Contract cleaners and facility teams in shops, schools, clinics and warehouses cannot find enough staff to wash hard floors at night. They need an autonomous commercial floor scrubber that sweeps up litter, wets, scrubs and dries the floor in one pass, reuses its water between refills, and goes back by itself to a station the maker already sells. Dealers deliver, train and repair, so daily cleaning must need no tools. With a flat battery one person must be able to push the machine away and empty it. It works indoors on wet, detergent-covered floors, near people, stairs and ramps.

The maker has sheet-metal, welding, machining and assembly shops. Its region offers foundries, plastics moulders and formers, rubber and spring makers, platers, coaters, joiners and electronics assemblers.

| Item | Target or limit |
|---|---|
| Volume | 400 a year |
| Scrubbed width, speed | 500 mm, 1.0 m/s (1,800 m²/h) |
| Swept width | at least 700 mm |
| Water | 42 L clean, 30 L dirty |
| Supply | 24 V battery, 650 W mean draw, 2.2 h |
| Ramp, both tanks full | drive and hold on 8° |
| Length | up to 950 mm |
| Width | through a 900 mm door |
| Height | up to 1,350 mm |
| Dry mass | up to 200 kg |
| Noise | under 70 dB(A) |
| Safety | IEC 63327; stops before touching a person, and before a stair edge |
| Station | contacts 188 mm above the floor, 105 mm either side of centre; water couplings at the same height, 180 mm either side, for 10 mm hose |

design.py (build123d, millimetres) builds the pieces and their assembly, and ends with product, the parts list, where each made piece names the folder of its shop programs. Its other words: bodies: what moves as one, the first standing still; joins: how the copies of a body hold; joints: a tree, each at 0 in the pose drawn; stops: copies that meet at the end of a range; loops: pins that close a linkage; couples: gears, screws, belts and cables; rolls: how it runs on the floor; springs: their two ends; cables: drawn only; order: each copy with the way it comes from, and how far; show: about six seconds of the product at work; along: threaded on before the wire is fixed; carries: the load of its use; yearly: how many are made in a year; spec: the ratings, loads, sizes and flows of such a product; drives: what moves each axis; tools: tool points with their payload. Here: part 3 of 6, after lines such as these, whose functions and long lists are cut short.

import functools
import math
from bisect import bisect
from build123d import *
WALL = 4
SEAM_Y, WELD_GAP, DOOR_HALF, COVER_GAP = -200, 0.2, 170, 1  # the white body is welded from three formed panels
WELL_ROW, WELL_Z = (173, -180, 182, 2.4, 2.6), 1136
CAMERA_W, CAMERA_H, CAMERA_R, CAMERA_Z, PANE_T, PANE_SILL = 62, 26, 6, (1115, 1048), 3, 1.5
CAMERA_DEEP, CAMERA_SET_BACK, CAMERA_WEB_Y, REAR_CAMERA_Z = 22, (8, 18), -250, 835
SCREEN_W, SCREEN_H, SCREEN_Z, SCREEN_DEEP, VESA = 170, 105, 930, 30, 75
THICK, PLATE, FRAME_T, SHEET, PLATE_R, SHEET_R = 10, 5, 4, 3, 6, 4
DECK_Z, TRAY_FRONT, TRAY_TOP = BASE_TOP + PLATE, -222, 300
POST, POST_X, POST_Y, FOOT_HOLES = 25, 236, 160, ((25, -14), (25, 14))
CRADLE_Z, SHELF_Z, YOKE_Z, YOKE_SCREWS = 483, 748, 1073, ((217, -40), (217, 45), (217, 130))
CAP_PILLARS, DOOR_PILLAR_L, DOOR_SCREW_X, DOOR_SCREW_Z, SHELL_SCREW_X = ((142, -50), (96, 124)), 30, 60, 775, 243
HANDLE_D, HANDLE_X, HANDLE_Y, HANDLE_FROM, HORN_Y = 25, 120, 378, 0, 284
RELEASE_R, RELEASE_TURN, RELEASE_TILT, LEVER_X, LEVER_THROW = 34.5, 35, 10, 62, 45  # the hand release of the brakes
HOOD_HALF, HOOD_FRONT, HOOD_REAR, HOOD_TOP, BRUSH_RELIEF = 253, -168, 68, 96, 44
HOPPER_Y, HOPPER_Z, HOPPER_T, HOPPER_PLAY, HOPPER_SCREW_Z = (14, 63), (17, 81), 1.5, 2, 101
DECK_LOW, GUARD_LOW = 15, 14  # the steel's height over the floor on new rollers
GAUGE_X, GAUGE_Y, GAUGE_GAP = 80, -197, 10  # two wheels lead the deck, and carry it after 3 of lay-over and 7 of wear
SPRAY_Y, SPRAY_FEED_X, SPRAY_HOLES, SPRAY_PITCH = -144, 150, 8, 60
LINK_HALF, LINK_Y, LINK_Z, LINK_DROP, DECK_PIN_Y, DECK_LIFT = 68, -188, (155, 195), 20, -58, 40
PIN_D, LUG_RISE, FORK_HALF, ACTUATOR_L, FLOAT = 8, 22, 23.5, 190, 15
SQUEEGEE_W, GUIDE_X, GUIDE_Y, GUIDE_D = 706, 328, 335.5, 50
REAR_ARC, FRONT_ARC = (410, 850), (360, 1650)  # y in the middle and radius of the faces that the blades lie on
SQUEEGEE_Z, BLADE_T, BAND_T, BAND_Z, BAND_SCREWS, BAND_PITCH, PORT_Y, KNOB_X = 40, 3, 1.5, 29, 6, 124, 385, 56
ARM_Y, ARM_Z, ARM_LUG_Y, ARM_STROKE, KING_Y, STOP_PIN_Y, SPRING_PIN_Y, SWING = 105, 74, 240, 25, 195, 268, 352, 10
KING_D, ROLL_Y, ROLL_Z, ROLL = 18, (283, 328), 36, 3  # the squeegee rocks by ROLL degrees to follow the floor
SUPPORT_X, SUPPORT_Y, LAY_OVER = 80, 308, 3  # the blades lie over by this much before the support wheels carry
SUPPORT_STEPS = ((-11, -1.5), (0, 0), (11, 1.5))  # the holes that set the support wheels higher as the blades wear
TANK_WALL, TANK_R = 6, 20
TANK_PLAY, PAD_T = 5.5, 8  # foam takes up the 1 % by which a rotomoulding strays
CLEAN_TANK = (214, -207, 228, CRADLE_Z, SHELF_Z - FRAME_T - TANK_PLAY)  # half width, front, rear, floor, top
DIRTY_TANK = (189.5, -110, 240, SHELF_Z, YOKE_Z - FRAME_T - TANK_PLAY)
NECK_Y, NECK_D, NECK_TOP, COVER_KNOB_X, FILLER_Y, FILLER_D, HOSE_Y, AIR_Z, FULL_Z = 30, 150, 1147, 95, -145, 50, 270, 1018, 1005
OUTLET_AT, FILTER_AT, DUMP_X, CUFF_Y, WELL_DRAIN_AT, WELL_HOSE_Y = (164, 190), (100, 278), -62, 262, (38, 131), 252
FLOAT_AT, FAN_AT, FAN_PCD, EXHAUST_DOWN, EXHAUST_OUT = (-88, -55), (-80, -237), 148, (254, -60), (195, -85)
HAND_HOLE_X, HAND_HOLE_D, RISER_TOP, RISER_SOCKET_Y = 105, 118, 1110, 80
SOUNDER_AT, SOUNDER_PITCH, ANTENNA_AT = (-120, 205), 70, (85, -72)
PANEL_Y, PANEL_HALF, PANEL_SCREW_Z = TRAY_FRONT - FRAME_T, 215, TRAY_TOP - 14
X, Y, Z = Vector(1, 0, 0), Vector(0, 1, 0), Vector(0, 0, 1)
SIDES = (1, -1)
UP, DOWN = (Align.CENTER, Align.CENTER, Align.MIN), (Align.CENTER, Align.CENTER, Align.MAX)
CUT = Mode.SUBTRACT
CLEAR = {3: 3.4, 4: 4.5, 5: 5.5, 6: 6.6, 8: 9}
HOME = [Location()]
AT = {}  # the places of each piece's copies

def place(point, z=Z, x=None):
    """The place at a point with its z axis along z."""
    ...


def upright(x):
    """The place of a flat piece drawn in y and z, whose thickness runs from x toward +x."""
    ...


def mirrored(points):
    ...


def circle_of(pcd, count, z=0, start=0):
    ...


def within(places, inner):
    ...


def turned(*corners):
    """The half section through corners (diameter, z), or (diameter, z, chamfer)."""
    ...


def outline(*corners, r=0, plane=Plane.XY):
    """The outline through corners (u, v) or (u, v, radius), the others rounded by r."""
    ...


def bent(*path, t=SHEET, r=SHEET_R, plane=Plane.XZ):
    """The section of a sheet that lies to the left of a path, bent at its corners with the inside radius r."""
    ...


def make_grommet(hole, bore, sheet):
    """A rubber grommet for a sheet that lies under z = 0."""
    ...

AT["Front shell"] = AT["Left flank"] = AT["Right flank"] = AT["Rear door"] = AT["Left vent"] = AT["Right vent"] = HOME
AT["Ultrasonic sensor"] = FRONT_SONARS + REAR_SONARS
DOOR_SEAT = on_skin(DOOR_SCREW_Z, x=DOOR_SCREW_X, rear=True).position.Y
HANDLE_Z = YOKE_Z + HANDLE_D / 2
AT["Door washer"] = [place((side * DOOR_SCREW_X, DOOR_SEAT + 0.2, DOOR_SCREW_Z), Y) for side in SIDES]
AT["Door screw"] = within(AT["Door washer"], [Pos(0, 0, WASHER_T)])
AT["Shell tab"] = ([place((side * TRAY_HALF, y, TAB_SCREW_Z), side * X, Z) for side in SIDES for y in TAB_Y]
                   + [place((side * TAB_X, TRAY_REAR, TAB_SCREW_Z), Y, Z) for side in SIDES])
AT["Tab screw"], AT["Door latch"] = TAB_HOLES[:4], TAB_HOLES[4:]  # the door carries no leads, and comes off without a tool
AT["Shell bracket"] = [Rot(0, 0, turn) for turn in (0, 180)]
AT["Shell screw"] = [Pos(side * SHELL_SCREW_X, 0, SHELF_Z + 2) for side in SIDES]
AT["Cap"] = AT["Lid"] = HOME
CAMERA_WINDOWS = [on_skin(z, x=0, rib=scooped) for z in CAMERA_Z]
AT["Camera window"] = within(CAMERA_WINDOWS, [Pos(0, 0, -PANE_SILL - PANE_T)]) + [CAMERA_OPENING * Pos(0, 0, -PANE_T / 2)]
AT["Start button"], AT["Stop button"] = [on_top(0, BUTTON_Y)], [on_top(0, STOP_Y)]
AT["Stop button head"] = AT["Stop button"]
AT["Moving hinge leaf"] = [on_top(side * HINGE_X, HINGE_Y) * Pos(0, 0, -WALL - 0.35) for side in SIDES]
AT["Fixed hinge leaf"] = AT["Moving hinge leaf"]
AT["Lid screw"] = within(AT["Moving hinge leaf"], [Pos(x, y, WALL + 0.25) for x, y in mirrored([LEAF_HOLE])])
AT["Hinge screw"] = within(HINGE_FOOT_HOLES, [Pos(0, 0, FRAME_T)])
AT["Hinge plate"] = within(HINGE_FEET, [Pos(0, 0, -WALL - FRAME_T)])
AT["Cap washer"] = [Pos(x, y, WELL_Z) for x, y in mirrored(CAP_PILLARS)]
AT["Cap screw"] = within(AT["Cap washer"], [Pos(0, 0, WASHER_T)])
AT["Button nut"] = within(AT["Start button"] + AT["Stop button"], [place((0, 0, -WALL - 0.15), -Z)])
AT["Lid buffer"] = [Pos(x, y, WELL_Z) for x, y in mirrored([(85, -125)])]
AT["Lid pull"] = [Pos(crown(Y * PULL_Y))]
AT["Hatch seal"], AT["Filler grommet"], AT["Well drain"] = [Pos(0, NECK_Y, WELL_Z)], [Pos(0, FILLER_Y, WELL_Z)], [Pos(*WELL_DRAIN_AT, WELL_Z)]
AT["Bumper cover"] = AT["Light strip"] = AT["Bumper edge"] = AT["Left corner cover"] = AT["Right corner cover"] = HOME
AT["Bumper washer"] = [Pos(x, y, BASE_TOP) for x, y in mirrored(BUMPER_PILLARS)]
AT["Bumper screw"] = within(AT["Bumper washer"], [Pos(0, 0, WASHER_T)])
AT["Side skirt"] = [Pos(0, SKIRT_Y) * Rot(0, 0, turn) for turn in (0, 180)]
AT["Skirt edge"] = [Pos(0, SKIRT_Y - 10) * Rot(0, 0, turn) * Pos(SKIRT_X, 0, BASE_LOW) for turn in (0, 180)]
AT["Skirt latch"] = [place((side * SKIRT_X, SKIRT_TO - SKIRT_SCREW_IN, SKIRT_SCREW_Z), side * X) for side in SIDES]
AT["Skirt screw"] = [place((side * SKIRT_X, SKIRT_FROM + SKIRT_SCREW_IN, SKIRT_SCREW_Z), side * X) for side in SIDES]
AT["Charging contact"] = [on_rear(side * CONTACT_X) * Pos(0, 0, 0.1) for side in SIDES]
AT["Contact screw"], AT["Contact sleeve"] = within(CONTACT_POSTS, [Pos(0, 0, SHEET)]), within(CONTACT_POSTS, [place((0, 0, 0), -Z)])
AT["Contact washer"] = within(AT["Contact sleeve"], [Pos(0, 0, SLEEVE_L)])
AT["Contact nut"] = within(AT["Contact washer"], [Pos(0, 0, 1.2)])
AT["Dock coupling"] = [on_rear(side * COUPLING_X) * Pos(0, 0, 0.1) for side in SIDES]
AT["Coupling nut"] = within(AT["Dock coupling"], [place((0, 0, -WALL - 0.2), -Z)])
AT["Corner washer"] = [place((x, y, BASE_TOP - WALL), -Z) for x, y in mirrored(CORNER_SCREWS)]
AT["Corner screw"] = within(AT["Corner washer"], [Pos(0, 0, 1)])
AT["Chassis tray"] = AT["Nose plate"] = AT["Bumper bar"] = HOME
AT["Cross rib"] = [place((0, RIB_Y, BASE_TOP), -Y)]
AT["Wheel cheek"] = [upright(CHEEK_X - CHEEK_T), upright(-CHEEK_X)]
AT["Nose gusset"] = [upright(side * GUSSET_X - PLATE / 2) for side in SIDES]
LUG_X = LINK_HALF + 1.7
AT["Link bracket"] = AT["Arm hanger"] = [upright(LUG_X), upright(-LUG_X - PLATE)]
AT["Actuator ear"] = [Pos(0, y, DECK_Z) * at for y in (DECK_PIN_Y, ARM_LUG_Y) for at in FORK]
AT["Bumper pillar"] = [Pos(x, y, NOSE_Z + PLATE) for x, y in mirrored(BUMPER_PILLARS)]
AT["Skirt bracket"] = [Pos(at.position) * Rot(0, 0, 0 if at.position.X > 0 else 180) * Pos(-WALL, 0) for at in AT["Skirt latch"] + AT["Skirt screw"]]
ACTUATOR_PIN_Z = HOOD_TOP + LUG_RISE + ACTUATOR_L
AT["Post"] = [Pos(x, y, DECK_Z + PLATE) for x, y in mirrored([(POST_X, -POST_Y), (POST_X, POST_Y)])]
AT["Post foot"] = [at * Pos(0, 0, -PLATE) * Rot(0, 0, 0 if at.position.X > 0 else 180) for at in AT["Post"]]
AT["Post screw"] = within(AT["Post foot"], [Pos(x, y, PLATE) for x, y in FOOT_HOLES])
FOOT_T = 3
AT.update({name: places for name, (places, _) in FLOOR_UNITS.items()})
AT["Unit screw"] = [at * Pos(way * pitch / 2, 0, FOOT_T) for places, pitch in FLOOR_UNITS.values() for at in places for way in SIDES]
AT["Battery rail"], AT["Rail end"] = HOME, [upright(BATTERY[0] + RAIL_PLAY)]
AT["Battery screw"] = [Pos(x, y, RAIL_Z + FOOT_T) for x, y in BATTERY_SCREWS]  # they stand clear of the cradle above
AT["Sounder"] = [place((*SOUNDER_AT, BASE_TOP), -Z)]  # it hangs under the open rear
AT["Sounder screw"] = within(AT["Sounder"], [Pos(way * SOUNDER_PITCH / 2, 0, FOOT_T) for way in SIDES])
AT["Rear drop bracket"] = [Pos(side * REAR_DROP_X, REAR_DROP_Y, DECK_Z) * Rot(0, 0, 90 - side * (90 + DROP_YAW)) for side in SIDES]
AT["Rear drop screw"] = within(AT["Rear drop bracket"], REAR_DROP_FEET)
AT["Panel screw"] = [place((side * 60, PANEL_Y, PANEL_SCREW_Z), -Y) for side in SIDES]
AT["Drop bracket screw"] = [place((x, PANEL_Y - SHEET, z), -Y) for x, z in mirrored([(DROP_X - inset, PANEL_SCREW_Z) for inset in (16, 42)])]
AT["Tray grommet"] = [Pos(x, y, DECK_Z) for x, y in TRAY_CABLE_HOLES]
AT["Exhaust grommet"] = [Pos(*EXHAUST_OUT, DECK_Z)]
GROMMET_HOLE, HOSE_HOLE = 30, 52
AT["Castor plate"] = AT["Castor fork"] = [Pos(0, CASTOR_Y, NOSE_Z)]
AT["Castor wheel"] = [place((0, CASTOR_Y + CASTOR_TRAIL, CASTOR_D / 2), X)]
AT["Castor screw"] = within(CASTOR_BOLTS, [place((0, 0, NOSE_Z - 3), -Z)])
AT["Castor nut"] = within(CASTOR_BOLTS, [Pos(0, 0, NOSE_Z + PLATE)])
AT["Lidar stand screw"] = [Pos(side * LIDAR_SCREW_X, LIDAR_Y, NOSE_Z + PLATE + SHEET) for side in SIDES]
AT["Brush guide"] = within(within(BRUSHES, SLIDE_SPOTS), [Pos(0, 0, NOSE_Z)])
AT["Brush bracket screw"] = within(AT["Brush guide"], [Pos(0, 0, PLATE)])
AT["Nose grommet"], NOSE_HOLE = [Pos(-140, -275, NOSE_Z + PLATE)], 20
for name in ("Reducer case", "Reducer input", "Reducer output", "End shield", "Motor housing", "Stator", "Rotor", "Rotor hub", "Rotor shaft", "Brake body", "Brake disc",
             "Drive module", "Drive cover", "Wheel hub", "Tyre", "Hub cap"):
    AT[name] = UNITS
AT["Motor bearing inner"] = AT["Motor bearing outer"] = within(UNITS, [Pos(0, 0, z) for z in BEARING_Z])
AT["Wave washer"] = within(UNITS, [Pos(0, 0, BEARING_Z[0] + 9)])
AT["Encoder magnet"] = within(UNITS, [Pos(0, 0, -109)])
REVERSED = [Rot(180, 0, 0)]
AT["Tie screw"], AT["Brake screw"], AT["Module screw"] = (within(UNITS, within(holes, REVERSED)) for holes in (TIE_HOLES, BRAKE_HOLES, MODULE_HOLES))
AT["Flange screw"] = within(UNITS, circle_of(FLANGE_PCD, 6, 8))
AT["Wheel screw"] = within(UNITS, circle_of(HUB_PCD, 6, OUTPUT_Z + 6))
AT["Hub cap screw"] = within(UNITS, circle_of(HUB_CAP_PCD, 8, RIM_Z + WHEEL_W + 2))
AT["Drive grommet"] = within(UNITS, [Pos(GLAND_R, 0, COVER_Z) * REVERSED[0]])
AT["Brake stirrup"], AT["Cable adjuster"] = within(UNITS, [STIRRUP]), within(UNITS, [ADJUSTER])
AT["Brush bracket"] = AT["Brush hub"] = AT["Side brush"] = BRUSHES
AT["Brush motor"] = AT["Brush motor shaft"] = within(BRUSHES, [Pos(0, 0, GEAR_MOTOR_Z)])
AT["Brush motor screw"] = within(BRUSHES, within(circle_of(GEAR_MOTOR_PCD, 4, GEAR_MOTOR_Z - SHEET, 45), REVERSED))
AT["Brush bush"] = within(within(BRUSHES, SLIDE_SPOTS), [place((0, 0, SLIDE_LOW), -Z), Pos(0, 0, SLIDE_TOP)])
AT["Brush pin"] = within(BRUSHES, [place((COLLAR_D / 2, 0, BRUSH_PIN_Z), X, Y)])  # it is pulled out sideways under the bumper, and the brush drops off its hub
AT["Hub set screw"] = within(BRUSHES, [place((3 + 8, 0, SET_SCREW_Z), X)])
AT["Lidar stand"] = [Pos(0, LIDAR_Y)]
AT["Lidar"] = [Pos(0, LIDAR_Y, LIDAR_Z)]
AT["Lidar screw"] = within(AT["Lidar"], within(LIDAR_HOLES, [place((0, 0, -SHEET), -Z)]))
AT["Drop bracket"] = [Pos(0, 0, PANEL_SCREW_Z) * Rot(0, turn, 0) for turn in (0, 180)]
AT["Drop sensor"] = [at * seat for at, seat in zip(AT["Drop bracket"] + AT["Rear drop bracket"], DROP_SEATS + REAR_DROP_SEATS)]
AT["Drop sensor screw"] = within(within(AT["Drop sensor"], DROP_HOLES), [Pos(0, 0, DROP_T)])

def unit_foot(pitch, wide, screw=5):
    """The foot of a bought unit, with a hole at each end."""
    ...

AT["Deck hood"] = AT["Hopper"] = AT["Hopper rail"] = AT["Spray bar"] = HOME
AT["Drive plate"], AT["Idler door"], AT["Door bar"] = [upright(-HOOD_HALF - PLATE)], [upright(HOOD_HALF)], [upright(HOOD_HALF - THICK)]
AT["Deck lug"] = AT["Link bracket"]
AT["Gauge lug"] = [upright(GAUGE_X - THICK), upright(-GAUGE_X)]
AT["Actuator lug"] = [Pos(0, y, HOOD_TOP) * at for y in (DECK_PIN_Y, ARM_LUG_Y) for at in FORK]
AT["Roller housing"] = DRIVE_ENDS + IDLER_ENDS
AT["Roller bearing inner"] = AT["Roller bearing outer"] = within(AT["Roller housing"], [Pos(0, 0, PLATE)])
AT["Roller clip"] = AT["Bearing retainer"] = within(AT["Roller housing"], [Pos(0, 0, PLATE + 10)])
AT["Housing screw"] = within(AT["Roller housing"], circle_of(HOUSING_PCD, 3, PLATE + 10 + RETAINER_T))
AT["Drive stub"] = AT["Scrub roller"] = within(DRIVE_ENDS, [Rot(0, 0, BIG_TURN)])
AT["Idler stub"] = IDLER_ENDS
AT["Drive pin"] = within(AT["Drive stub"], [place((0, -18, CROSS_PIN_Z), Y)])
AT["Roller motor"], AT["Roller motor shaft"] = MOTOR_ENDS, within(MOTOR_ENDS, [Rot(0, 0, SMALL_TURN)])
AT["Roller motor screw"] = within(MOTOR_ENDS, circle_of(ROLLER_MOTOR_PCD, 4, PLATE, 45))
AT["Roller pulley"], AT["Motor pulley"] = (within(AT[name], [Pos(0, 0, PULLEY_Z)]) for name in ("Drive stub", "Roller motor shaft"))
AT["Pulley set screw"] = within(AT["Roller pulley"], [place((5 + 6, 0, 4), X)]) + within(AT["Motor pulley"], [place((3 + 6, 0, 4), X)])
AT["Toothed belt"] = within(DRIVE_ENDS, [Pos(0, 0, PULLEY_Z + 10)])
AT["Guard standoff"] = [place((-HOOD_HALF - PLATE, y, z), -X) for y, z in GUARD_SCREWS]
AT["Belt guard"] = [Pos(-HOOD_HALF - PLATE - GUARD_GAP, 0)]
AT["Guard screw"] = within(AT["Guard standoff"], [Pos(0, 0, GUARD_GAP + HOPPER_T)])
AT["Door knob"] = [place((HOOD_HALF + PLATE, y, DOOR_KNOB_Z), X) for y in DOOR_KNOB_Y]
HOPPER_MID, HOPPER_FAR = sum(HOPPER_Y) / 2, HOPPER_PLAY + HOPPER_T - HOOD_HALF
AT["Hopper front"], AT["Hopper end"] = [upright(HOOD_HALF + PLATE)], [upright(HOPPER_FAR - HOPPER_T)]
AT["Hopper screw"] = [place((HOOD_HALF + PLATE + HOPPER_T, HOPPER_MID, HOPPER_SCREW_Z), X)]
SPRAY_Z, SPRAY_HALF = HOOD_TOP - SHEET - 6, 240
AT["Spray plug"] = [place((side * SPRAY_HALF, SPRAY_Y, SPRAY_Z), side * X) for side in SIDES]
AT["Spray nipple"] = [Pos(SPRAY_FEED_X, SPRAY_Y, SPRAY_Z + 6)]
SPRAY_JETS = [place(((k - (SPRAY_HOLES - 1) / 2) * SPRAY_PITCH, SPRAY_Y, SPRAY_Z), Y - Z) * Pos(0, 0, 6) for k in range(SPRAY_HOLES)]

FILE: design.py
def make_hopper_front():
    """Its front edge is bent out as a pull."""
    front, rear, low, high = HOPPER_Y[0] - 8, HOOD_REAR, DECK_LOW, HOPPER_SCREW_Z + 12
    with BuildPart() as face:
        extrude(outline((front + 8, low), (rear, low, 6), (rear, high, 6), (front + 8, high)), HOPPER_T)
        extrude(bent((front, 32), (front, 0), (front + 9, 0), t=HOPPER_T, r=2, plane=Plane.XZ.offset(-high)), high - low)
        with Locations((HOPPER_MID, HOPPER_SCREW_Z)):
            Hole(CLEAR[5] / 2)
        with Locations(place((front, sum(HOPPER_Z) / 2 + 14, 18), X)):
            Hole(10, 3)
    return face.part


def make_spray_bar():
    with BuildPart() as bar:
        with BuildSketch(Plane.YZ):
            with Locations((SPRAY_Y, SPRAY_Z)):
                Circle(6)
                Circle(5, mode=CUT)
        extrude(amount=SPRAY_HALF, both=True)
        with Locations(*SPRAY_JETS):
            Hole(1.5 / 2, 3)
        with Locations(*AT["Spray nipple"]):
            Hole(7.1 / 2, 4)
    return bar.part


def make_spray_plug():
    with BuildPart() as plug:
        revolve(turned((0, -10), (10, -10, 1), (10, 0), (11.5, 0), (11.5, 3, 0.5), (0, 3)), Axis.Z)
    return plug.part


def make_spray_nipple():
    with BuildPart() as nipple:
        revolve(turned((5, -2.5), (7, -2.5, 0.3), (7, 0), (10, 0), (10, 22), (11, 22), (11, 23), (9, 28), (5, 28)), Axis.Z)
    return nipple.part


# ---------------------------------------------------------------- links, pins and actuators

LINK_L = math.hypot(DECK_PIN_Y - LINK_Y, LINK_DROP)
LINK_RISE, EAR_R = HOOD_TOP - ARM_Z, 12
AT["Deck link"] = [Pos(0, LINK_Y, z) * Rot(-math.degrees(math.atan2(LINK_DROP, DECK_PIN_Y - LINK_Y)), 0, 0) for z in LINK_Z]
PIVOTS = [(LINK_Y, z) for z in LINK_Z] + [(DECK_PIN_Y, z - LINK_DROP) for z in LINK_Z] + [(ARM_Y, ARM_Z)]
AT["Link bush"] = [place((side * LINK_HALF, y, z), side * X) for y, z in PIVOTS for side in SIDES]
AT["Link pin"] = within(AT["Link bush"], [Pos(0, 0, LUG_X - LINK_HALF + PLATE)])
LINK_GRIP, ACTUATOR_GRIP = 2 * PLATE + LUG_X - LINK_HALF + 0.5, 2 * (FORK_HALF + PLATE) + 0.5
AT["Link clip"] = within(AT["Link pin"], [Pos(0, 0, -LINK_GRIP - 0.75)])
AT["Actuator"] = AT["Actuator rod"] = [Pos(0, DECK_PIN_Y, ACTUATOR_PIN_Z), Pos(0, ARM_LUG_Y, ACTUATOR_PIN_Z) * Rot(0, 0, 180)]
AT["Actuator pin"] = [place((FORK_HALF + PLATE, y, z), X) for y in (DECK_PIN_Y, ARM_LUG_Y) for z in (ACTUATOR_PIN_Z, HOOD_TOP + LUG_RISE)]
AT["Actuator clip"] = within(AT["Actuator pin"], [Pos(0, 0, -ACTUATOR_GRIP - 0.75)])


def channel(web_from, web_to, pivots):
    """A channel along y whose flanges run on as ears round the pivots."""
    ends = [(pivots[0], 0), (pivots[-1] if len(pivots) > 1 else web_to - EAR_R, 0)]
    with BuildPart() as link:
        extrude(bent((LINK_HALF, -EAR_R), (LINK_HALF, LINK_RISE), (-LINK_HALF, LINK_RISE), (-LINK_HALF, -EAR_R), t=PLATE, r=PLATE, plane=Plane.XZ.offset(-web_to)), web_to - web_from)
        with BuildSketch(Plane.YZ.offset(LINK_HALF - PLATE), Plane.YZ.offset(-LINK_HALF)):
            SlotCenterPoint((Vector(ends[0]) + Vector(ends[1])) / 2, ends[1], 2 * EAR_R)
        extrude(amount=PLATE)
        with Locations(*[place((0, y, 0), X) for y in pivots]):
            Hole(10 / 2)
    return link.part


def make_deck_link():
    return channel(22, LINK_L - 36, (0, LINK_L))


def make_pin(grip):
    """A headed pin with a groove for a DIN 6799 clip."""
    with BuildPart() as pin:
        revolve(turned((0, -grip - 3.5), (PIN_D - 0.05, -grip - 3.5, 0.6), (PIN_D - 0.05, -grip - 0.8), (6, -grip - 0.8), (6, -grip), (PIN_D - 0.05, -grip), (PIN_D - 0.05, 0),
                       (13, 0), (13, 3, 0.5), (0, 3)), Axis.Z)
    return pin.part


def cross_tube(z):
    with BuildPart() as tube:
        with Locations((0, 0, z)):
            Cylinder(9, 2 * FORK_HALF - 1, rotation=(0, 90, 0))
    return tube.part


def make_actuator():
    """The rear pin lies at the origin, the motor toward +y."""
    with BuildPart() as actuator:
        with BuildSketch(Plane.XY.offset(-16)):
            with Locations((0, 19)):
                SlotOverall(82, 44, rotation=90)
        extrude(amount=-30)
        revolve(turned((0, 0), (18, 0), (18, -20), (32, -20), (32, -130, 2), (20.2, -130), (20.2, -46), (0, -46)), Axis.Z)
        with Locations((0, 38, -46)):
            Cylinder(19, 58, align=DOWN)
        add(cross_tube(0))
        with Locations(place((0, 0, 0), X)):
            Hole(PIN_D / 2)
    return actuator.part


def make_actuator_rod():
    with BuildPart() as rod:
        revolve(turned((0, -46 - DECK_LIFT), (20, -46 - DECK_LIFT), (20, 12 - ACTUATOR_L), (14, 10 - ACTUATOR_L), (14, -ACTUATOR_L), (0, -ACTUATOR_L)), Axis.Z)
        add(cross_tube(-ACTUATOR_L))
        with Locations(place((0, 0, -ACTUATOR_L), X)):
            Hole(PIN_D / 2)
    return rod.part


# ---------------------------------------------------------------- squeegee

FOLLOWER_Z, PORT_L = SQUEEGEE_Z + THICK, 45
FOLLOWER_TOP, ARM_UNDER = FOLLOWER_Z + PLATE, HOOD_TOP - PLATE
BOSS_TOP, SPRING_RISE, STOP_PIN_D, STOP_TIP_D, STOP_SLOT = ARM_UNDER - 4, 18, 16, 12, 13.5
CARRIER_Y, CLIP_GROOVE = ROLL_Y[1] + 1.2, 1.4
SPRING_D, SPRING_WIRE, SPRING_L = 20, 3, SPRING_PIN_Y - 5 - STOP_PIN_Y - STOP_PIN_D / 2  # it centres the raised squeegee against the king pin's friction
HOOK_GROOVE_W = SPRING_WIRE + 0.5
AT["Squeegee arm"] = [Pos(0, ARM_Y, ARM_Z)]
AT["King pin"] = AT["Swing boss"] = [Pos(0, KING_Y)]
AT["Roll boss"] = AT["Roll pin"] = [place((0, 0, ROLL_Z), Y)]
AT["Swing bush"] = [Pos(0, KING_Y, BOSS_TOP), place((0, KING_Y, FOLLOWER_Z), -Z), place((0, ROLL_Y[0], ROLL_Z), -Y), place((0, ROLL_Y[1], ROLL_Z), Y)]
AT["King pin clip"] = [Pos(0, KING_Y, FOLLOWER_Z - 2.45), place((0, ROLL_Y[0] - 2.45, ROLL_Z), Y)]
AT["Stop pin"], AT["Spring pin"] = [Pos(0, STOP_PIN_Y, FOLLOWER_Z)], [Pos(0, SPRING_PIN_Y, FOLLOWER_Z)]
AT["Centring spring"] = [place((0, STOP_PIN_Y + STOP_PIN_D / 2, FOLLOWER_Z + SPRING_RISE), Y)]
AT["Follower plate"] = AT["Squeegee carrier"] = AT["Squeegee plate"] = HOME
AT["Suction port"] = [Pos(0, PORT_Y, SQUEEGEE_Z)]
AT["Hose cuff"] = [Pos(0, PORT_Y, SQUEEGEE_Z + PORT_L - 28)]
AT["Squeegee knob"] = [Pos(side * KNOB_X, PORT_Y - 2, FOLLOWER_TOP) for side in SIDES]
AT["Support lug"] = [Pos(0, SUPPORT_Y, FOLLOWER_Z) * upright(x) for x in (SUPPORT_X - THICK - 7, 7 - SUPPORT_X)]
ROLLER_SEATS = [Pos(side * GUIDE_X, GUIDE_Y, FOLLOWER_Z) for side in SIDES] + [place((side * (SUPPORT_X - 7), SUPPORT_Y, GUIDE_D / 2 + LAY_OVER), side * X) for side in SIDES]
ROLLER_SEATS += [place((side * GAUGE_X, GAUGE_Y, GAUGE_GAP + GUIDE_D / 2), side * X) for side in SIDES]  # the same wheels lead the deck
AT["Guide roller"], AT["Support wheel"] = ROLLER_SEATS[:2], ROLLER_SEATS[2:]
AT["Guide axle"], AT["Support axle"] = within(ROLLER_SEATS[:2], [Pos(0, 0, 16)]), within(ROLLER_SEATS[2:], [Pos(0, 0, 25)])

# The curved strips: arc, the radii of their faces as counted from it, half their span, their lower and upper edge, their screw holes
STRIPS = {"Rear wall": (REAR_ARC, -FRAME_T, 0, 343, 17, SQUEEGEE_Z, 4), "Front wall": (FRONT_ARC, 0, FRAME_T, 343, 17, SQUEEGEE_Z, 4),
          "Rear blade": (REAR_ARC, 0, BLADE_T, SQUEEGEE_W / 2, 0, SQUEEGEE_Z, 5), "Front blade": (FRONT_ARC, -BLADE_T, 0, SQUEEGEE_W / 2, 0, SQUEEGEE_Z, 5),
          "Rear band": (REAR_ARC, BLADE_T, BLADE_T + BAND_T, 343, BAND_Z - 11, BAND_Z + 11, CLEAR[4]),
          "Front band": (FRONT_ARC, -BLADE_T - BAND_T, -BLADE_T, 343, BAND_Z - 11, BAND_Z + 11, CLEAR[4])}
AT.update({name: HOME for name in STRIPS})
BLADE_SLOTS, BLADE_SLOT_PITCH, BLADE_SLOT = 8, 80, (6, 9)  # water passes the front blade through these


def on_arc(arc, along, out, z):
    """The place so far along an arc from its middle and so far outside it; its z axis points outward."""
    y, radius = arc
    return Pos(0, y - radius, z) * Rot(0, 0, -math.degrees(along / radius)) * place((0, radius + out, 0), Y)


def band_places(arc, out):
    return [on_arc(arc, (k - (BAND_SCREWS - 1) / 2) * BAND_PITCH, out, BAND_Z) for k in range(BAND_SCREWS)]


AT["Band screw"] = band_places(REAR_ARC, BLADE_T + BAND_T) + within(band_places(FRONT_ARC, -BLADE_T - BAND_T), REVERSED)


def make_strip(name):
    (y, radius), inner, outer, half, low, high, hole = STRIPS[name]
    angle = math.degrees(math.asin(half / (radius + outer)))
    with BuildPart() as strip:
        section = outline((radius + inner, low), (radius + outer, low), (radius + outer, high), (radius + inner, high), plane=Plane.YZ)
        revolve(Pos(0, y - radius) * Rot(0, 0, -angle) * section, Axis((0, y - radius, 0), Z), 2 * angle)
        with Locations(*band_places((y, radius), inner)):
            Hole(hole / 2, 6)
        if name == "Front blade":
            with Locations(*[on_arc((y, radius), (k - (BLADE_SLOTS - 1) / 2) * BLADE_SLOT_PITCH, 0, 0) for k in range(BLADE_SLOTS)]):
                Box(BLADE_SLOT[0], 2 * BLADE_SLOT[1], 10, mode=CUT)
    return strip.part


def make_squeegee_plate():
    edge = lambda arc, out, x: (x, arc[0] - arc[1] + math.sqrt((arc[1] + out) ** 2 - x * x))
    tip = GUIDE_X + 18
    with BuildPart() as plate:
        with BuildSketch(Plane.XY.offset(SQUEEGEE_Z)):
            with BuildLine():
                for arc, out in ((REAR_ARC, BLADE_T), (FRONT_ARC, -BLADE_T)):
                    ThreePointArc(*[edge(arc, out, x) for x in (-tip, 0, tip)])
                for x in (-tip, tip):
                    Line(edge(REAR_ARC, BLADE_T, x), edge(FRONT_ARC, -BLADE_T, x))
            make_face()
        extrude(amount=THICK)
        with Locations(*AT["Suction port"]):
            Hole(38.2 / 2)
        with Locations(*AT["Squeegee knob"], *AT["Guide roller"]):
            Hole(6 / 2)
    return plate.part


def make_suction_port():
    with BuildPart() as port:
        Cylinder(38 / 2, PORT_L, align=UP)
        Hole(35 / 2)
    return port.part


def make_hose_cuff():
    """It is glued round the end of the suction hose, and its mouth grips the port, so that the hose pulls off by hand."""
    with BuildPart() as cuff:
        revolve(turned((38, 0), (50, 0, 1), (50, 30, 1), (44, 30), (44, 8), (38, 8)), Axis.Z)
    return cuff.part


def make_follower_plate():
    rear, reach = ROLL_Y[1], STOP_PIN_Y - KING_Y
    half = SWING - math.degrees((STOP_SLOT - STOP_TIP_D) / 2 / reach)
    with BuildPart() as plate:
        with BuildSketch(Plane.XY.offset(FOLLOWER_Z)):
            add(outline((-26, KING_Y - 26, 20), (26, KING_Y - 26, 20), (SUPPORT_X, SUPPORT_Y - 26, 20), (SUPPORT_X, rear, 5), (-SUPPORT_X, rear, 5), (-SUPPORT_X, SUPPORT_Y - 26, 20)))
            SlotArc(Edge.make_circle(reach, Plane((0, KING_Y, 0)), 90 - half, 90 + half), STOP_SLOT, mode=CUT)  # the stop pin runs in this
        extrude(amount=PLATE)
        with Locations(*AT["Swing boss"]):
            Hole(28.2 / 2)
    return plate.part


def make_squeegee_carrier():
    """The knobs stand in slots that are open to the rear: a squeegee that snags slides out of them, at 100 to 270 N on its tip."""
    neck, rear, wings = SUPPORT_X - 25, PORT_Y + 18, CARRIER_Y + 2 * PLATE + 2
    with BuildPart() as carrier:
        extrude(bent((CARRIER_Y + PLATE, ROLL_Z - 18), (CARRIER_Y + PLATE, FOLLOWER_Z), (wings + 1, FOLLOWER_Z), t=PLATE, r=PLATE, plane=Plane.YZ), neck, both=True)
        with BuildSketch(Plane.XY.offset(FOLLOWER_Z)):
            add(outline((-SUPPORT_X, wings, 4), (SUPPORT_X, wings, 4), (SUPPORT_X, rear, 10), (-SUPPORT_X, rear, 10)))
            with Locations((0, PORT_Y + 20)):
                SlotCenterToCenter(40, 42, rotation=90, mode=CUT)
            with Locations(*[(at.position.X, at.position.Y + 20) for at in AT["Squeegee knob"]]):
                SlotCenterToCenter(40, CLEAR[6], rotation=90, mode=CUT)
        extrude(amount=PLATE)
        with Locations(*AT["Spring pin"]):
            Hole(10.2 / 2)
        with Locations(place((0, CARRIER_Y, ROLL_Z), Y)):
            Hole(12 / 2, PLATE + 1)
    return carrier.part


def make_roll_boss():
    (front, rear), d = ROLL_Y, 2 * (FOLLOWER_Z - ROLL_Z)
    with BuildPart() as boss:
        revolve(turned((KING_D + 2, front, 0.4), (d, front, 0.5), (d, rear, 0.5), (KING_D + 2, rear, 0.4)), Axis.Z)
    return boss.part


def clip_end(clip):
    """The free end of a pin, with the groove for a DIN 6799 clip that bears at the height clip."""
    d = KING_D - 0.05
    return (0, clip - 5), (d, clip - 5, 0.8), (d, clip - CLIP_GROOVE), (12, clip - CLIP_GROOVE), (12, clip), (d, clip)


def make_roll_pin():
    end = CARRIER_Y + PLATE + 3
    with BuildPart() as pin:
        revolve(turned(*clip_end(ROLL_Y[0] - 1.1), (KING_D - 0.05, CARRIER_Y), (11.9, CARRIER_Y), (11.9, end, 0.5), (0, end)), Axis.Z)
    return pin.part


def make_support_lug():
    """Its nose reaches under the carrier and stops its roll."""
    axle, rear = GUIDE_D / 2 + LAY_OVER - FOLLOWER_Z, ROLL_Y[1] - SUPPORT_Y
    rise, roll = FOLLOWER_Z - ROLL_Z, math.radians(ROLL)
    nose = rise / math.cos(roll) - rise - (SUPPORT_X - 7) * math.tan(roll)
    with BuildPart() as lug:
        extrude(outline((-22, 0), (rear, 0), (rear, nose), (rear + 20, nose), (rear + 20, -14, 4), (rear + 2, axle - 12, 8), (-22, axle - 12, 8)), THICK)
        with Locations(*[(along, axle + up) for along, up in SUPPORT_STEPS]):
            Hole(6 / 2)
    return lug.part


def make_squeegee_arm():
    with BuildPart() as arm:
        add(channel(22, STOP_PIN_Y + 22 - ARM_Y, (0,)))
        for y, d in ((KING_Y, KING_D + 0.2), (STOP_PIN_Y, 12.2)):
            with Locations((0, y - ARM_Y)):
                Hole(d / 2)
    return arm.part

def make_king_pin():
    with BuildPart() as pin:
        revolve(turned(*clip_end(FOLLOWER_Z - 1.1), (KING_D - 0.05, BOSS_TOP + 1), (28, BOSS_TOP + 1), (28, ARM_UNDER), (KING_D, ARM_UNDER), (KING_D, HOOD_TOP + 3, 0.5),
                       (0, HOOD_TOP + 3)), Axis.Z)
    return pin.part


def make_swing_boss():
    with BuildPart() as boss:
        revolve(turned((KING_D + 2, FOLLOWER_Z, 0.4), (28, FOLLOWER_Z, 0.5), (28, FOLLOWER_TOP), (32, FOLLOWER_TOP), (32, BOSS_TOP, 0.5), (KING_D + 2, BOSS_TOP, 0.4)), Axis.Z)
    return boss.part


def hook_groove(pin, floor):
    low, high = SPRING_RISE - HOOK_GROOVE_W / 2, SPRING_RISE + HOOK_GROOVE_W / 2
    return (pin, low), (floor, low), (floor, high), (pin, high)


def make_spring_pin():
    with BuildPart() as pin:
        revolve(turned((0, 0), (10, 0, 0.5), *hook_groove(10, 8), (10, SPRING_RISE + 7, 0.5), (0, SPRING_RISE + 7)), Axis.Z)
    return pin.part


def make_stop_pin():
    shoulder, top = ARM_UNDER - FOLLOWER_Z, HOOD_TOP + 3 - FOLLOWER_Z
    with BuildPart() as pin:
        revolve(turned((0, 0), (STOP_TIP_D, 0, 0.5), (STOP_TIP_D, PLATE + 2), (STOP_PIN_D, PLATE + 2, 0.5), *hook_groove(STOP_PIN_D, 12), (STOP_PIN_D, shoulder), (12, shoulder),
                       (12, top, 0.5), (0, top)), Axis.Z)
    return pin.part


def make_squeegee_roller(width):
    """The wall rollers and the support wheels: a disc 15 wide on a hub of this width."""
    top = width - 0.3
    with BuildPart() as roller:
        revolve(turned((8.1, 0.3, 0.3), (16, 0.3), (16, top - 14.5), (GUIDE_D, top - 14.5, 2), (GUIDE_D, top, 2), (8.1, top, 0.3)), Axis.Z)
    return roller.part


def make_shoulder_screw(length):
    """ISO 7379, shoulder 8, thread M6."""
    with BuildPart() as screw:
        revolve(turned((0, -length - 11), (6, -length - 11, 0.5), (6, -length - 2.6), (4.6, -length - 2.6), (4.6, -length), (7.98, -length), (7.98, 0),
                       (13, 0), (13, 5.5, 0.6), (0, 5.5)), Axis.Z)
        with BuildSketch(Plane.XY.offset(5.5)):
            RegularPolygon(2, 6, major_radius=False)
        extrude(amount=-3.3, mode=CUT)
    return screw.part


# ---------------------------------------------------------------- upper frame

SHELF_UNDER, YOKE_UNDER, POST_CAP_T = SHELF_Z - FRAME_T, YOKE_Z - FRAME_T, 8
POST_L = SHELF_UNDER - POST_CAP_T - DECK_Z - PLATE
SHELF_REAR, SHELF_FRONT, PANEL_FLANGE_X = DOOR_SEAT - WALL - DOOR_PILLAR_L - 0.5, PANEL_Y - 84, (-190, 40, 190)
CRADLE_FRONT, CRADLE_REAR = CLEAN_TANK[1] - TANK_PLAY - FRAME_T, CLEAN_TANK[2] + TANK_PLAY + FRAME_T
AT["Tank cradle"] = AT["Tank shelf"] = AT["Tank yoke"] = AT["Handle"] = AT["Camera bracket"] = AT["Battery"] = AT["Electronics panel"] = HOME
AT["Post cap"] = within(AT["Post"], [Pos(0, 0, POST_L)])
AT["Shelf screw"] = within(AT["Post cap"], [Pos(0, 0, POST_CAP_T + FRAME_T)])
AT["Panel top screw"] = [Pos(x, PANEL_Y - 19, SHELF_Z) for x in PANEL_FLANGE_X]
AT["Yoke screw"] = [Pos(x, y, SHELF_Z + FRAME_T) for x, y in mirrored(YOKE_SCREWS)]
AT["Cap pillar"] = [Pos(x, y, YOKE_Z) for x, y in mirrored(CAP_PILLARS)]
AT["Door pillar"] = [place((side * DOOR_SCREW_X, SHELF_REAR, DOOR_SCREW_Z), Y) for side in SIDES]
AT["Hose grommet"], AT["Drain grommet"] = [Pos(0, HOSE_Y, SHELF_Z)], [Pos(WELL_DRAIN_AT[0], WELL_HOSE_Y, SHELF_Z)]
AT["Shelf grommet"] = [Pos(side * 150, PANEL_Y - 57, SHELF_Z) for side in SIDES]
SLOTS, SEALED_CABLES = [(-5.5, -5.5), (5.5, -5.5), (-5.5, 5.5), (5.5, 5.5)], (4, 4, 4, 5, 7)  # where cables pass a grommet, and their sizes in the shelf, the last in the middle
AT["Antenna"] = [Pos(*ANTENNA_AT, YOKE_Z)]
AT["Recycling filter"], FILTER_HOLES = [Pos(*FILTER_AT, SHELF_UNDER)], [Pos(side * 25, -8) for side in SIDES]
AT["Filter screw"] = within(within(AT["Recycling filter"], FILTER_HOLES), [Pos(0, 0, FRAME_T)])
AT["Lever base"], LEVER_PITCH, LEVER_PIVOT = [place((LEVER_X, CRADLE_REAR, CRADLE_Z + 20), Y)], 50, 25
AT["Brake lever"] = within(AT["Lever base"], [Pos(0, 0, LEVER_PIVOT)])
AT["Lever screw"] = within(AT["Lever base"], [Pos(way * LEVER_PITCH / 2, 0, FOOT_T) for way in SIDES])
AT["Suction fan"] = [Pos(*FAN_AT, SHELF_Z)]
FAN_FEET = circle_of(FAN_PCD, 3, FOOT_T, 30)
AT["Fan screw"] = within(AT["Suction fan"], FAN_FEET)


def make_post():
    with BuildPart() as post:
        with BuildSketch():
            RectangleRounded(POST, POST, 3)
            RectangleRounded(POST - 4, POST - 4, 1, mode=CUT)
        extrude(amount=POST_L)
    return post.part


def make_post_foot():
    with BuildPart() as foot:
        extrude(outline((-18, -25), (38, -25), (38, 25), (-18, 25), r=5), PLATE)
        with Locations(*FOOT_HOLES):
            Hole(CLEAR[5] / 2)
    return foot.part


def make_post_cap():
    with BuildPart() as cap:
        with BuildSketch():
            RectangleRounded(POST, POST, 3)
        extrude(amount=POST_CAP_T)
        Hole(8 / 2)
    return cap.part


def make_tank_cradle():
    half, front, rear = POST_X - POST / 2, CRADLE_FRONT, CRADLE_REAR
    floor, top, inset = CRADLE_Z - FRAME_T, CRADLE_Z + 42, 14
    with BuildPart() as cradle:
        extrude(bent((-half, top), (-half, floor), (half, floor), (half, top), t=FRAME_T, plane=Plane.XZ.offset(inset - rear)), rear - front - 2 * inset)
        extrude(bent((front, top), (front, floor), (rear, floor), (rear, top), t=FRAME_T, plane=Plane.YZ), half - inset, both=True)
        with Locations(OUTLET_AT):
            Hole(25)
        with Locations(*AT["Lever screw"]):
            Hole(5 / 2, 10)
    return cradle.part


def make_lever_base():
    """The two Bowden cables leave it toward +y."""
    with BuildPart() as base:
        add(unit_foot(LEVER_PITCH, 30))
        Box(24, 30, LEVER_PIVOT + 8, align=UP)
        with Locations((0, 0, LEVER_PIVOT - 8)):
            Box(12.2, 30, 20, align=UP, mode=CUT)
        with Locations((0, 10, FOOT_T)):
            Box(12.2, 10, LEVER_PIVOT, align=UP, mode=CUT)
        with Locations((0, 0, LEVER_PIVOT)):
            Cylinder(3, 24, rotation=(0, 90, 0))
    return base.part


def make_brake_lever():
    with BuildPart() as lever:
        Cylinder(7, 12, rotation=(0, 90, 0))
        Box(12, 45, 6, align=(Align.CENTER, Align.MIN, Align.CENTER))
        revolve(place((0, 0, 0), Y) * turned((0, 40), (18, 40, 2), (18, 85, 4), (0, 85)), Axis.Y)
        Cylinder(3.05, 12, rotation=(0, 90, 0), mode=CUT)
    return lever.part


def make_tank_shelf():
    """Its front roofs the electronics, and the exhaust hose goes down through the notch in its left edge."""
    half, tongue, roof, back, side, rear = POST_X + 22, DOOR_SCREW_X + 40, 198, DIRTY_TANK[2] + 5, POST_Y + 22, SHELF_REAR - 20
    (fan_x, fan_y), notch, down = FAN_AT, EXHAUST_DOWN[0] - 25, EXHAUST_DOWN[1]
    with BuildPart() as shelf:
        extrude(outline((half, -side, 15), (half, down - 50, 8), (notch, down - 50, 15), (notch, down + 24, 15), (half, down + 24, 8), (half, side, 15), (FILTER_AT[0] + 50, rear, 15),
                        (-tongue, rear), (-tongue, back, 8), (-DIRTY_TANK[0], back, 20), (-half, side, 15), (-half, -side, 15), (-PANEL_HALF - 10, PANEL_Y - 30, 30),
                        (-roof, SHELF_FRONT, 10), (fan_x - 45, SHELF_FRONT, 8), (fan_x - 25, fan_y - 86, 15), (fan_x + 25, fan_y - 86, 15), (fan_x + 45, SHELF_FRONT, 8),
                        (roof, SHELF_FRONT, 10), (PANEL_HALF + 10, PANEL_Y - 30, 30), plane=Plane.XY.offset(SHELF_UNDER)), FRAME_T)
        extrude(bent((rear - 5, SHELF_UNDER), (SHELF_REAR, SHELF_UNDER), (SHELF_REAR, DOOR_SCREW_Z + 14), t=FRAME_T, plane=Plane.YZ), tongue, both=True)
        for places, d in ((AT["Shelf screw"], CLEAR[8]), (AT["Panel top screw"], CLEAR[4]), (AT["Yoke screw"] + AT["Shell screw"] + AT["Fan screw"], 4), (AT["Door pillar"], 8),
                          (AT["Filter screw"], CLEAR[5]), (AT["Screen plate screw"], 5), (AT["Hose grommet"], HOSE_HOLE), (AT["Drain grommet"], NOSE_HOLE),
                          (AT["Shelf grommet"], GROMMET_HOLE), ([Pos(0, FILLER_Y, SHELF_Z)], FILLER_D + 12), ([Pos(DUMP_X, HOSE_Y, SHELF_Z)], 36)):
            with Locations(*places):
                Hole(d / 2, 10)
    return shelf.part


def make_shelf_grommet():
    """A rubber plug that stands proud of the shelf and grips each cable in a hole of its own."""
    with BuildPart() as grommet:
        add(make_grommet(GROMMET_HOLE, 0, FRAME_T))
        revolve(turned((0, 2), (GROMMET_HOLE, 2), (GROMMET_HOLE - 6, 8), (0, 8)), Axis.Z)
        for at, d in zip([*SLOTS, (0, 0)], SEALED_CABLES):
            with Locations(at):
                Hole(d / 2)
    return grommet.part


def make_antenna():
    """It stands on the yoke, with nothing but plastic over it."""
    with BuildPart() as antenna:
        Cylinder(27, 22, align=UP)
        fillet(antenna.faces().sort_by(Axis.Z)[-1].edges(), 8)
    return antenna.part


def make_tank_yoke():
    """Its tongue carries the cameras, and the dump hose's cuff hangs in the keyhole at its rear."""
    leg, foot, (front, rear) = DIRTY_TANK[0] + TANK_PLAY, YOKE_SCREWS[0][0] + 12, (YOKE_SCREWS[0][1] - 20, YOKE_SCREWS[-1][1] + 20)
    half, nose, tail = leg - SHEET_R - 6, DIRTY_TANK[1], DIRTY_TANK[2] - 20
    with BuildPart() as yoke:
        extrude(bent((-foot, SHELF_Z), (-leg, SHELF_Z), (-leg, YOKE_UNDER), (leg, YOKE_UNDER), (leg, SHELF_Z), (foot, SHELF_Z), t=FRAME_T, plane=Plane.XZ.offset(-rear)), rear - front)
        with BuildSketch(Plane.XY.offset(YOKE_UNDER)):
            add(outline((0, CAMERA_WEB_Y), (24, CAMERA_WEB_Y), (55, FILLER_Y - 20, 40), (55, nose, 15), (half - 18, nose, 15), (half, front), (half, rear), (HANDLE_X + 16, HORN_Y, 10),
                        (HANDLE_X - 16, HORN_Y, 10), (HANDLE_X - 40, tail, 20), (0, tail)))
            mirror(about=Plane.YZ)
            add(outline((-HANDLE_X, tail - 10), (DUMP_X + 30, tail - 10), (DUMP_X + 30, HORN_Y, 6), (-HANDLE_X, HORN_Y)))
            with Locations((DUMP_X, CUFF_Y)):
                Circle(36 / 2, mode=CUT)
                Rectangle(31, 40, align=(Align.CENTER, Align.MIN), mode=CUT)
        extrude(amount=FRAME_T)
        with BuildSketch(Plane((0, NECK_Y, YOKE_UNDER))):
            Circle(NECK_D / 2 + 3)
            SlotCenterToCenter(2 * COVER_KNOB_X, 34)
        extrude(amount=FRAME_T, mode=CUT)
        for places, d in ((AT["Yoke screw"], CLEAR[4]), (AT["Cap pillar"], 8), ([Pos(0, FILLER_Y, YOKE_Z)], FILLER_D + 12), ([Pos(*FLOAT_AT, YOKE_Z)], 74)):
            with Locations(*places):
                Hole(d / 2, 10)
    return yoke.part


# Cameras and screen are screwed to the frame, so that taking a cover off leaves them as they were set
AT["Screen plate"] = [place((0, SHELF_REAR, 0), Y, -X)]
AT["Touch screen"] = within(AT["Screen plate"], [Pos(0, SCREEN_Z, SHEET)])
AT["Depth camera"] = ([at * Pos(0, 0, -back - CAMERA_DEEP) for at, back in zip(CAMERA_WINDOWS, CAMERA_SET_BACK)]
                      + within(AT["Screen plate"], [Pos(0, REAR_CAMERA_Z, SHEET)]))
CAMERA_END_HOLES = [place((side * CAMERA_W / 2, way * 6, CAMERA_DEEP / 2), side * X) for side in SIDES for way in SIDES]
CAMERA_BACK_HOLES, SCREEN_HOLES = [place((side * 22.5, 0, 0), -Z) for side in SIDES], [place((side * VESA / 2, way * VESA / 2, 0), -Z) for side in SIDES for way in SIDES]
CAMERA_SOCKET, SCREEN_SOCKET = (10, 7, 0), (62, -24, 0)
AT["Camera screw"] = within(within(AT["Depth camera"][:2], CAMERA_END_HOLES) + within(AT["Depth camera"][2:], CAMERA_BACK_HOLES), [Pos(0, 0, SHEET)])
AT["Screen screw"] = within(within(AT["Touch screen"], SCREEN_HOLES), [Pos(0, 0, SHEET)])
AT["Screen plate screw"] = within(AT["Screen plate"], [Pos(side * 30, DOOR_SCREW_Z, SHEET) for side in SIDES])


def make_camera_bracket():
    half, web, low, high = CAMERA_W / 2, CAMERA_WEB_Y - SHEET, 1040, 1128
    with BuildPart() as bracket:
        extrude(bent((-half, web - 60), (-half, web), (half, web), (half, web - 60), plane=Plane.XY.offset(low)), high - low)
        extrude(outline((web + 10, low), (web - 32, low, 6), (web - 49, 1100, 20), (web - 46, high, 4), (web + 10, high), plane=Plane.YZ), 50, both=True, mode=Mode.INTERSECT)
        with Locations(*AT["Camera screw"][:8]):
            Hole(CLEAR[3] / 2, 5)
        with BuildSketch(Plane.XZ.offset(-web)):  # way for the leads
            with Locations((0, YOKE_Z + 25)):
                RectangleRounded(34, 42, 6)
        extrude(amount=-SHEET, mode=CUT)
    return bracket.part


def make_screen_plate():
    half, low, high = VESA / 2 + 10, DOOR_SCREW_Z - 18, SCREEN_Z + VESA / 2 + 10
    with BuildPart() as plate:
        extrude(outline((-half, low), (half, low), (half, high), (-half, high), r=6), SHEET)
        for places, d in ((AT["Screen plate screw"], CLEAR[5]), (AT["Screen screw"], CLEAR[4]), (AT["Camera screw"][8:], CLEAR[3]), ([AT["Depth camera"][2] * Pos(CAMERA_SOCKET)], 14)):
            with Locations(*[AT["Screen plate"][0].inverse() * at for at in places]):
                Hole(d / 2)
    return plate.part


def make_depth_camera():
    """Its back lies on z = 0."""
    with BuildPart() as camera:
        with BuildSketch():
            RectangleRounded(CAMERA_W, CAMERA_H, 3)
        extrude(amount=CAMERA_DEEP)
        with Locations((0, 0, CAMERA_DEEP)):
            with GridLocations(18, 0, 3, 1):
                Hole(5, 0.7)
        with Locations(*CAMERA_END_HOLES, *CAMERA_BACK_HOLES):
            Hole(3 / 2, 6)
    return camera.part


def make_touch_screen():
    """Its back lies on z = 0."""
    with BuildPart() as screen:
        with BuildSketch():
            RectangleRounded(SCREEN_W - 2 * COVER_GAP, SCREEN_H - 2 * COVER_GAP, 7)
        extrude(amount=SCREEN_DEEP)
        with Locations((0, 0, SCREEN_DEEP)):
            Box(SCREEN_W - 16, SCREEN_H - 16, 2, mode=CUT)
        with Locations(*SCREEN_HOLES):
            Hole(4 / 2, 8)
    return screen.part


HANDLE_R, HANDLE_WALL = 62.5, 2


def make_handle():
    with BuildPart() as handle:
        with BuildLine(Plane.XY.offset(HANDLE_Z)) as path:
            FilletPolyline((HANDLE_X, HANDLE_FROM), (HANDLE_X, HANDLE_Y), (-HANDLE_X, HANDLE_Y), (-HANDLE_X, HANDLE_FROM), radius=HANDLE_R)
        with BuildSketch(Plane((HANDLE_X, HANDLE_FROM, HANDLE_Z), z_dir=Y)):
            Circle(HANDLE_D / 2)
            Circle(HANDLE_D / 2 - HANDLE_WALL, mode=CUT)
        sweep(path=path.wire())
    return handle.part


# ---------------------------------------------------------------- tanks, fittings and fan

GROOVE_R, GROOVE_DEPTH, GROOVE_END, MOUTH_D, GASKET_T, COVER_T, FILLER_TOP, ELBOW_REACH = 30, 5, 60, 120, 8, 8, WELL_Z + 18, HOSE_Y - DIRTY_TANK[2]
CLEAN_REAR, CLEAN_TOP, DIRTY_FRONT, DIRTY_REAR, DIRTY_TOP = CLEAN_TANK[2], CLEAN_TANK[4], DIRTY_TANK[1], DIRTY_TANK[2], DIRTY_TANK[4]
DRAIN_RISE, PICKUP_SLANT, COVER_SEAT, COVER_PILLAR_L = 42, 40, NECK_TOP + 5.5, 55
COVER_BOSS_H = COVER_SEAT - COVER_PILLAR_L - DIRTY_TOP
AT["Clean tank"] = AT["Dirty tank"] = HOME
AT["Suction elbow"] = [place((0, DIRTY_REAR, AIR_Z), Y, -Z)]
AT["Drain elbow"] = [place((-122, DIRTY_REAR, SHELF_Z + DRAIN_RISE), Y, -Z)]
AT["Hose elbow"] = [place((122, DIRTY_REAR, SHELF_Z + 62), Y, X)] + [place((180, CLEAN_REAR, CLEAN_TOP - 40), Y, -Z), place((CLEAN_TANK[0], 40, CLEAN_TOP - 40), X, -Z)]
AT["Dump elbow"], AT["Dump cuff"] = [place((DUMP_X, DIRTY_REAR, SHELF_Z + TANK_WALL + 13.5), Y, -Z)], [Pos(DUMP_X, CUFF_Y, YOKE_Z)]
# The fan draws through a ball float in the roof, which shuts 29 over the full level; a hard stop raises the water there by 25
BALL_D, SEAT_D, SEAT_Z, BALL_LIFT, CAGE_D, FLOAT_HOLE = 44, 34, -10, 30, 54, 62
BALL_Z, AIR_SPOUT = SEAT_Z - BALL_LIFT - math.sqrt(BALL_D ** 2 - SEAT_D ** 2) / 2 - 0.02, (0, -48, 36)
AT["Float grommet"] = AT["Float cage"] = [Pos(*FLOAT_AT, DIRTY_TOP)]
AT["Float ball"] = within(AT["Float cage"], [Pos(0, 0, BALL_Z)])
AT["Outlet barb"] = [place((*OUTLET_AT, CRADLE_Z), -Z)]
AT["Level switch"] = AT["Switch boss"] = [place((90, DIRTY_FRONT, z), -Y) for z in (SHELF_Z + 50, FULL_Z)] + [place((CLEAN_TANK[0], -100, z), X) for z in (CRADLE_Z + 65, CLEAN_TOP - 40)]
AT["Tank pad"] = [place((side * 150, YOKE_SCREWS[1][1], tank[4] + TANK_PLAY), -Z, Y) for tank in (CLEAN_TANK, DIRTY_TANK) for side in SIDES]
AT["Cradle pad"] = ([place((side * (CLEAN_TANK[0] + TANK_PLAY), NECK_Y, CRADLE_Z + 32), -side * X) for side in SIDES]
                    + [place((0, y + way * TANK_PLAY, CRADLE_Z + 32), -way * Y) for y, way in ((CLEAN_TANK[1], -1), (CLEAN_REAR, 1))]
                    + [place((side * (DIRTY_TANK[0] + TANK_PLAY), YOKE_SCREWS[1][1], SHELF_Z + 32), -side * X) for side in SIDES])
AT["Filler pipe"] = [Pos(0, FILLER_Y, CLEAN_TOP)]
AT["Filler cap"] = [Pos(0, FILLER_Y, FILLER_TOP)]
AT["Cover gasket"] = AT["Debris basket"] = [Pos(0, NECK_Y, NECK_TOP)]
# The cover is screwed to the tank itself, and so keeps its seal when the vacuum draws the roof in
AT["Tank cover"] = [Pos(0, NECK_Y, COVER_SEAT)]
AT["Cover boss"] = [Pos(side * COVER_KNOB_X, NECK_Y, DIRTY_TOP) for side in SIDES]
AT["Cover pillar"] = within(AT["Cover boss"], [Pos(0, 0, COVER_BOSS_H)])
AT["Cover knob"] = within(AT["Cover pillar"], [Pos(0, 0, COVER_PILLAR_L + COVER_T)])
# The dirty water comes in through a standpipe in the neck, whose mouth lies 76 over the level at which the float shuts
AT["Standpipe"] = [Pos(0, NECK_Y, AIR_Z)]
# The clean tank is washed out through a hand hole behind the rear door, with the filter's bowl off
AT["Hand hole ring"] = AT["Hand hole lid"] = [place((HAND_HOLE_X, CLEAN_REAR, (CRADLE_Z + CLEAN_TOP) / 2), Y)]
SWITCH_D, BOSS_D, BOSS_H = 16, 24, 8
TANK_HOLES = {"Clean tank": [(AT["Hose elbow"][1:] + AT["Outlet barb"], 10), (AT["Switch boss"][2:], BOSS_D), (AT["Filler pipe"], FILLER_D + 0.2), (AT["Hand hole ring"], HAND_HOLE_D)],
              "Dirty tank": [(AT["Suction elbow"], 38), (AT["Drain elbow"] + AT["Dump elbow"], 25), (AT["Hose elbow"][:1], 10), (AT["Switch boss"][:2], BOSS_D),
                             (AT["Cover boss"], 16), (AT["Float grommet"], FLOAT_HOLE), (AT["Cover gasket"], MOUTH_D)]}


def groove_tool(r):
    """A rod along z with a round end at the origin."""
    with BuildPart() as rod:
        with BuildSketch(Plane.XZ):
            with BuildLine():
                RadiusArc((0, -r), (r, 0), -r)
                Polyline((r, 0), (r, 300), (0, 300), (0, -r))
            make_face()
        revolve(axis=Axis.Z)
    return rod.part


@functools.cache
def tank_skin(name, wall=0):
    """A tank's outside, stiffened by grooves; with wall, the room inside it."""
    (half, front, rear, floor, top), grooves = (CLEAN_TANK, (-45, 95)) if name == "Clean tank" else (DIRTY_TANK, (165,))
    waist, out = (floor + top) / 2, GROOVE_R - GROOVE_DEPTH
    with BuildPart() as tank:
        with Locations((0, (front + rear) / 2, waist)):
            Box(2 * (half - wall), rear - front - 2 * wall, top - floor - 2 * wall)
        fillet(tank.edges(), TANK_R - wall)
        with Locations(*[place((0, y, top + out), X) for y in grooves], place((0, front - out, waist), X), *[place((side * (half + out), 0, waist), Y) for side in SIDES]):
            Cylinder(GROOVE_R + wall, 600, mode=CUT)
        if name == "Clean tank":  # its floor's grooves stop short of the middle, where the water runs to the outlet, and the rear one short of the hand hole
            with Locations(*[place((side * GROOVE_END, y, floor - out), side * X, Y) for y in grooves for side in SIDES], place((-GROOVE_END, rear + out, waist), -X, Z)):
                add(groove_tool(GROOVE_R + wall), mode=CUT)
        else:
            with Locations(*[place((0, y, floor - out), X) for y in grooves], place((0, rear + out, waist), X)):
                Cylinder(GROOVE_R + wall, 600, mode=CUT)
            r, root = NECK_D / 2 - wall, 3 + wall
            neck = outline((0, top - 20), (r + 20, top - 20), (r + 20, top - wall), (r, top - wall, root), (r, NECK_TOP - wall, 7 - wall), (0, NECK_TOP - wall), plane=Plane.XZ)
            revolve(Pos(0, NECK_Y) * neck, Axis((0, NECK_Y, 0), Z))
    return tank.part


def make_tank(name):
    with BuildPart() as tank:
        add(tank_skin(name))
        add(tank_skin(name, TANK_WALL), mode=CUT)
        for places, d in TANK_HOLES[name]:
            with Locations(*places):
                Hole(d / 2, TANK_R)
    return tank.part


def make_barb(d, length=30):
    """A spin-weld hose barb; the tank's wall lies under z = 0."""
    bore = d - 4
    with BuildPart() as barb:
        revolve(turned((bore, -TANK_WALL), (d - 0.1, -TANK_WALL), (d - 0.1, 0), (d + 16, 0), (d + 16, 4), (d, 4), (d, length, 0.8), (bore, length)), Axis.Z)
    return barb.part


def elbow_pipe(d, start):
    """A pipe that runs out along z from start and turns toward +x."""
    bend = d / 2 + 4
    with BuildPart() as pipe:
        with BuildLine(Plane.XZ) as path:
            FilletPolyline((0, start), (0, ELBOW_REACH), (bend + 25, ELBOW_REACH), radius=bend)
        with BuildSketch(Plane.XY.offset(start)):
            Circle(d / 2)
            Circle(d / 2 - 2, mode=CUT)
        sweep(path=path.wire())
    return pipe.part


def make_elbow(d, inside=0):
    """A spin-weld elbow that turns toward +x; the suction elbow's pipe runs on to the standpipe."""
    bore = d - 4
    with BuildPart() as elbow:
        add(elbow_pipe(d, 4))
        revolve(turned((bore, -TANK_WALL - inside), (d - 0.1, -TANK_WALL - inside), (d - 0.1, 0), (d + 16, 0), (d + 16, 4), (bore, 4)), Axis.Z)
    return elbow.part


def make_dump_elbow():
    """It is welded in level with the tank's floor."""
    return elbow_pipe(24.9, -16)


def make_dump_cuff():
    """The end of the dump hose with its screw plug; its collar lies on z = 0."""
    with BuildPart() as cuff:
        revolve(turned((21, -45), (25, -45, 0.8), (25, -20), (30, -20), (30, -6), (35, -6, 1), (35, 0), (46, 0), (46, 4, 1), (36, 4), (36, 20, 2), (0, 20), (0, 0), (21, 0)), Axis.Z)
    return cuff.part
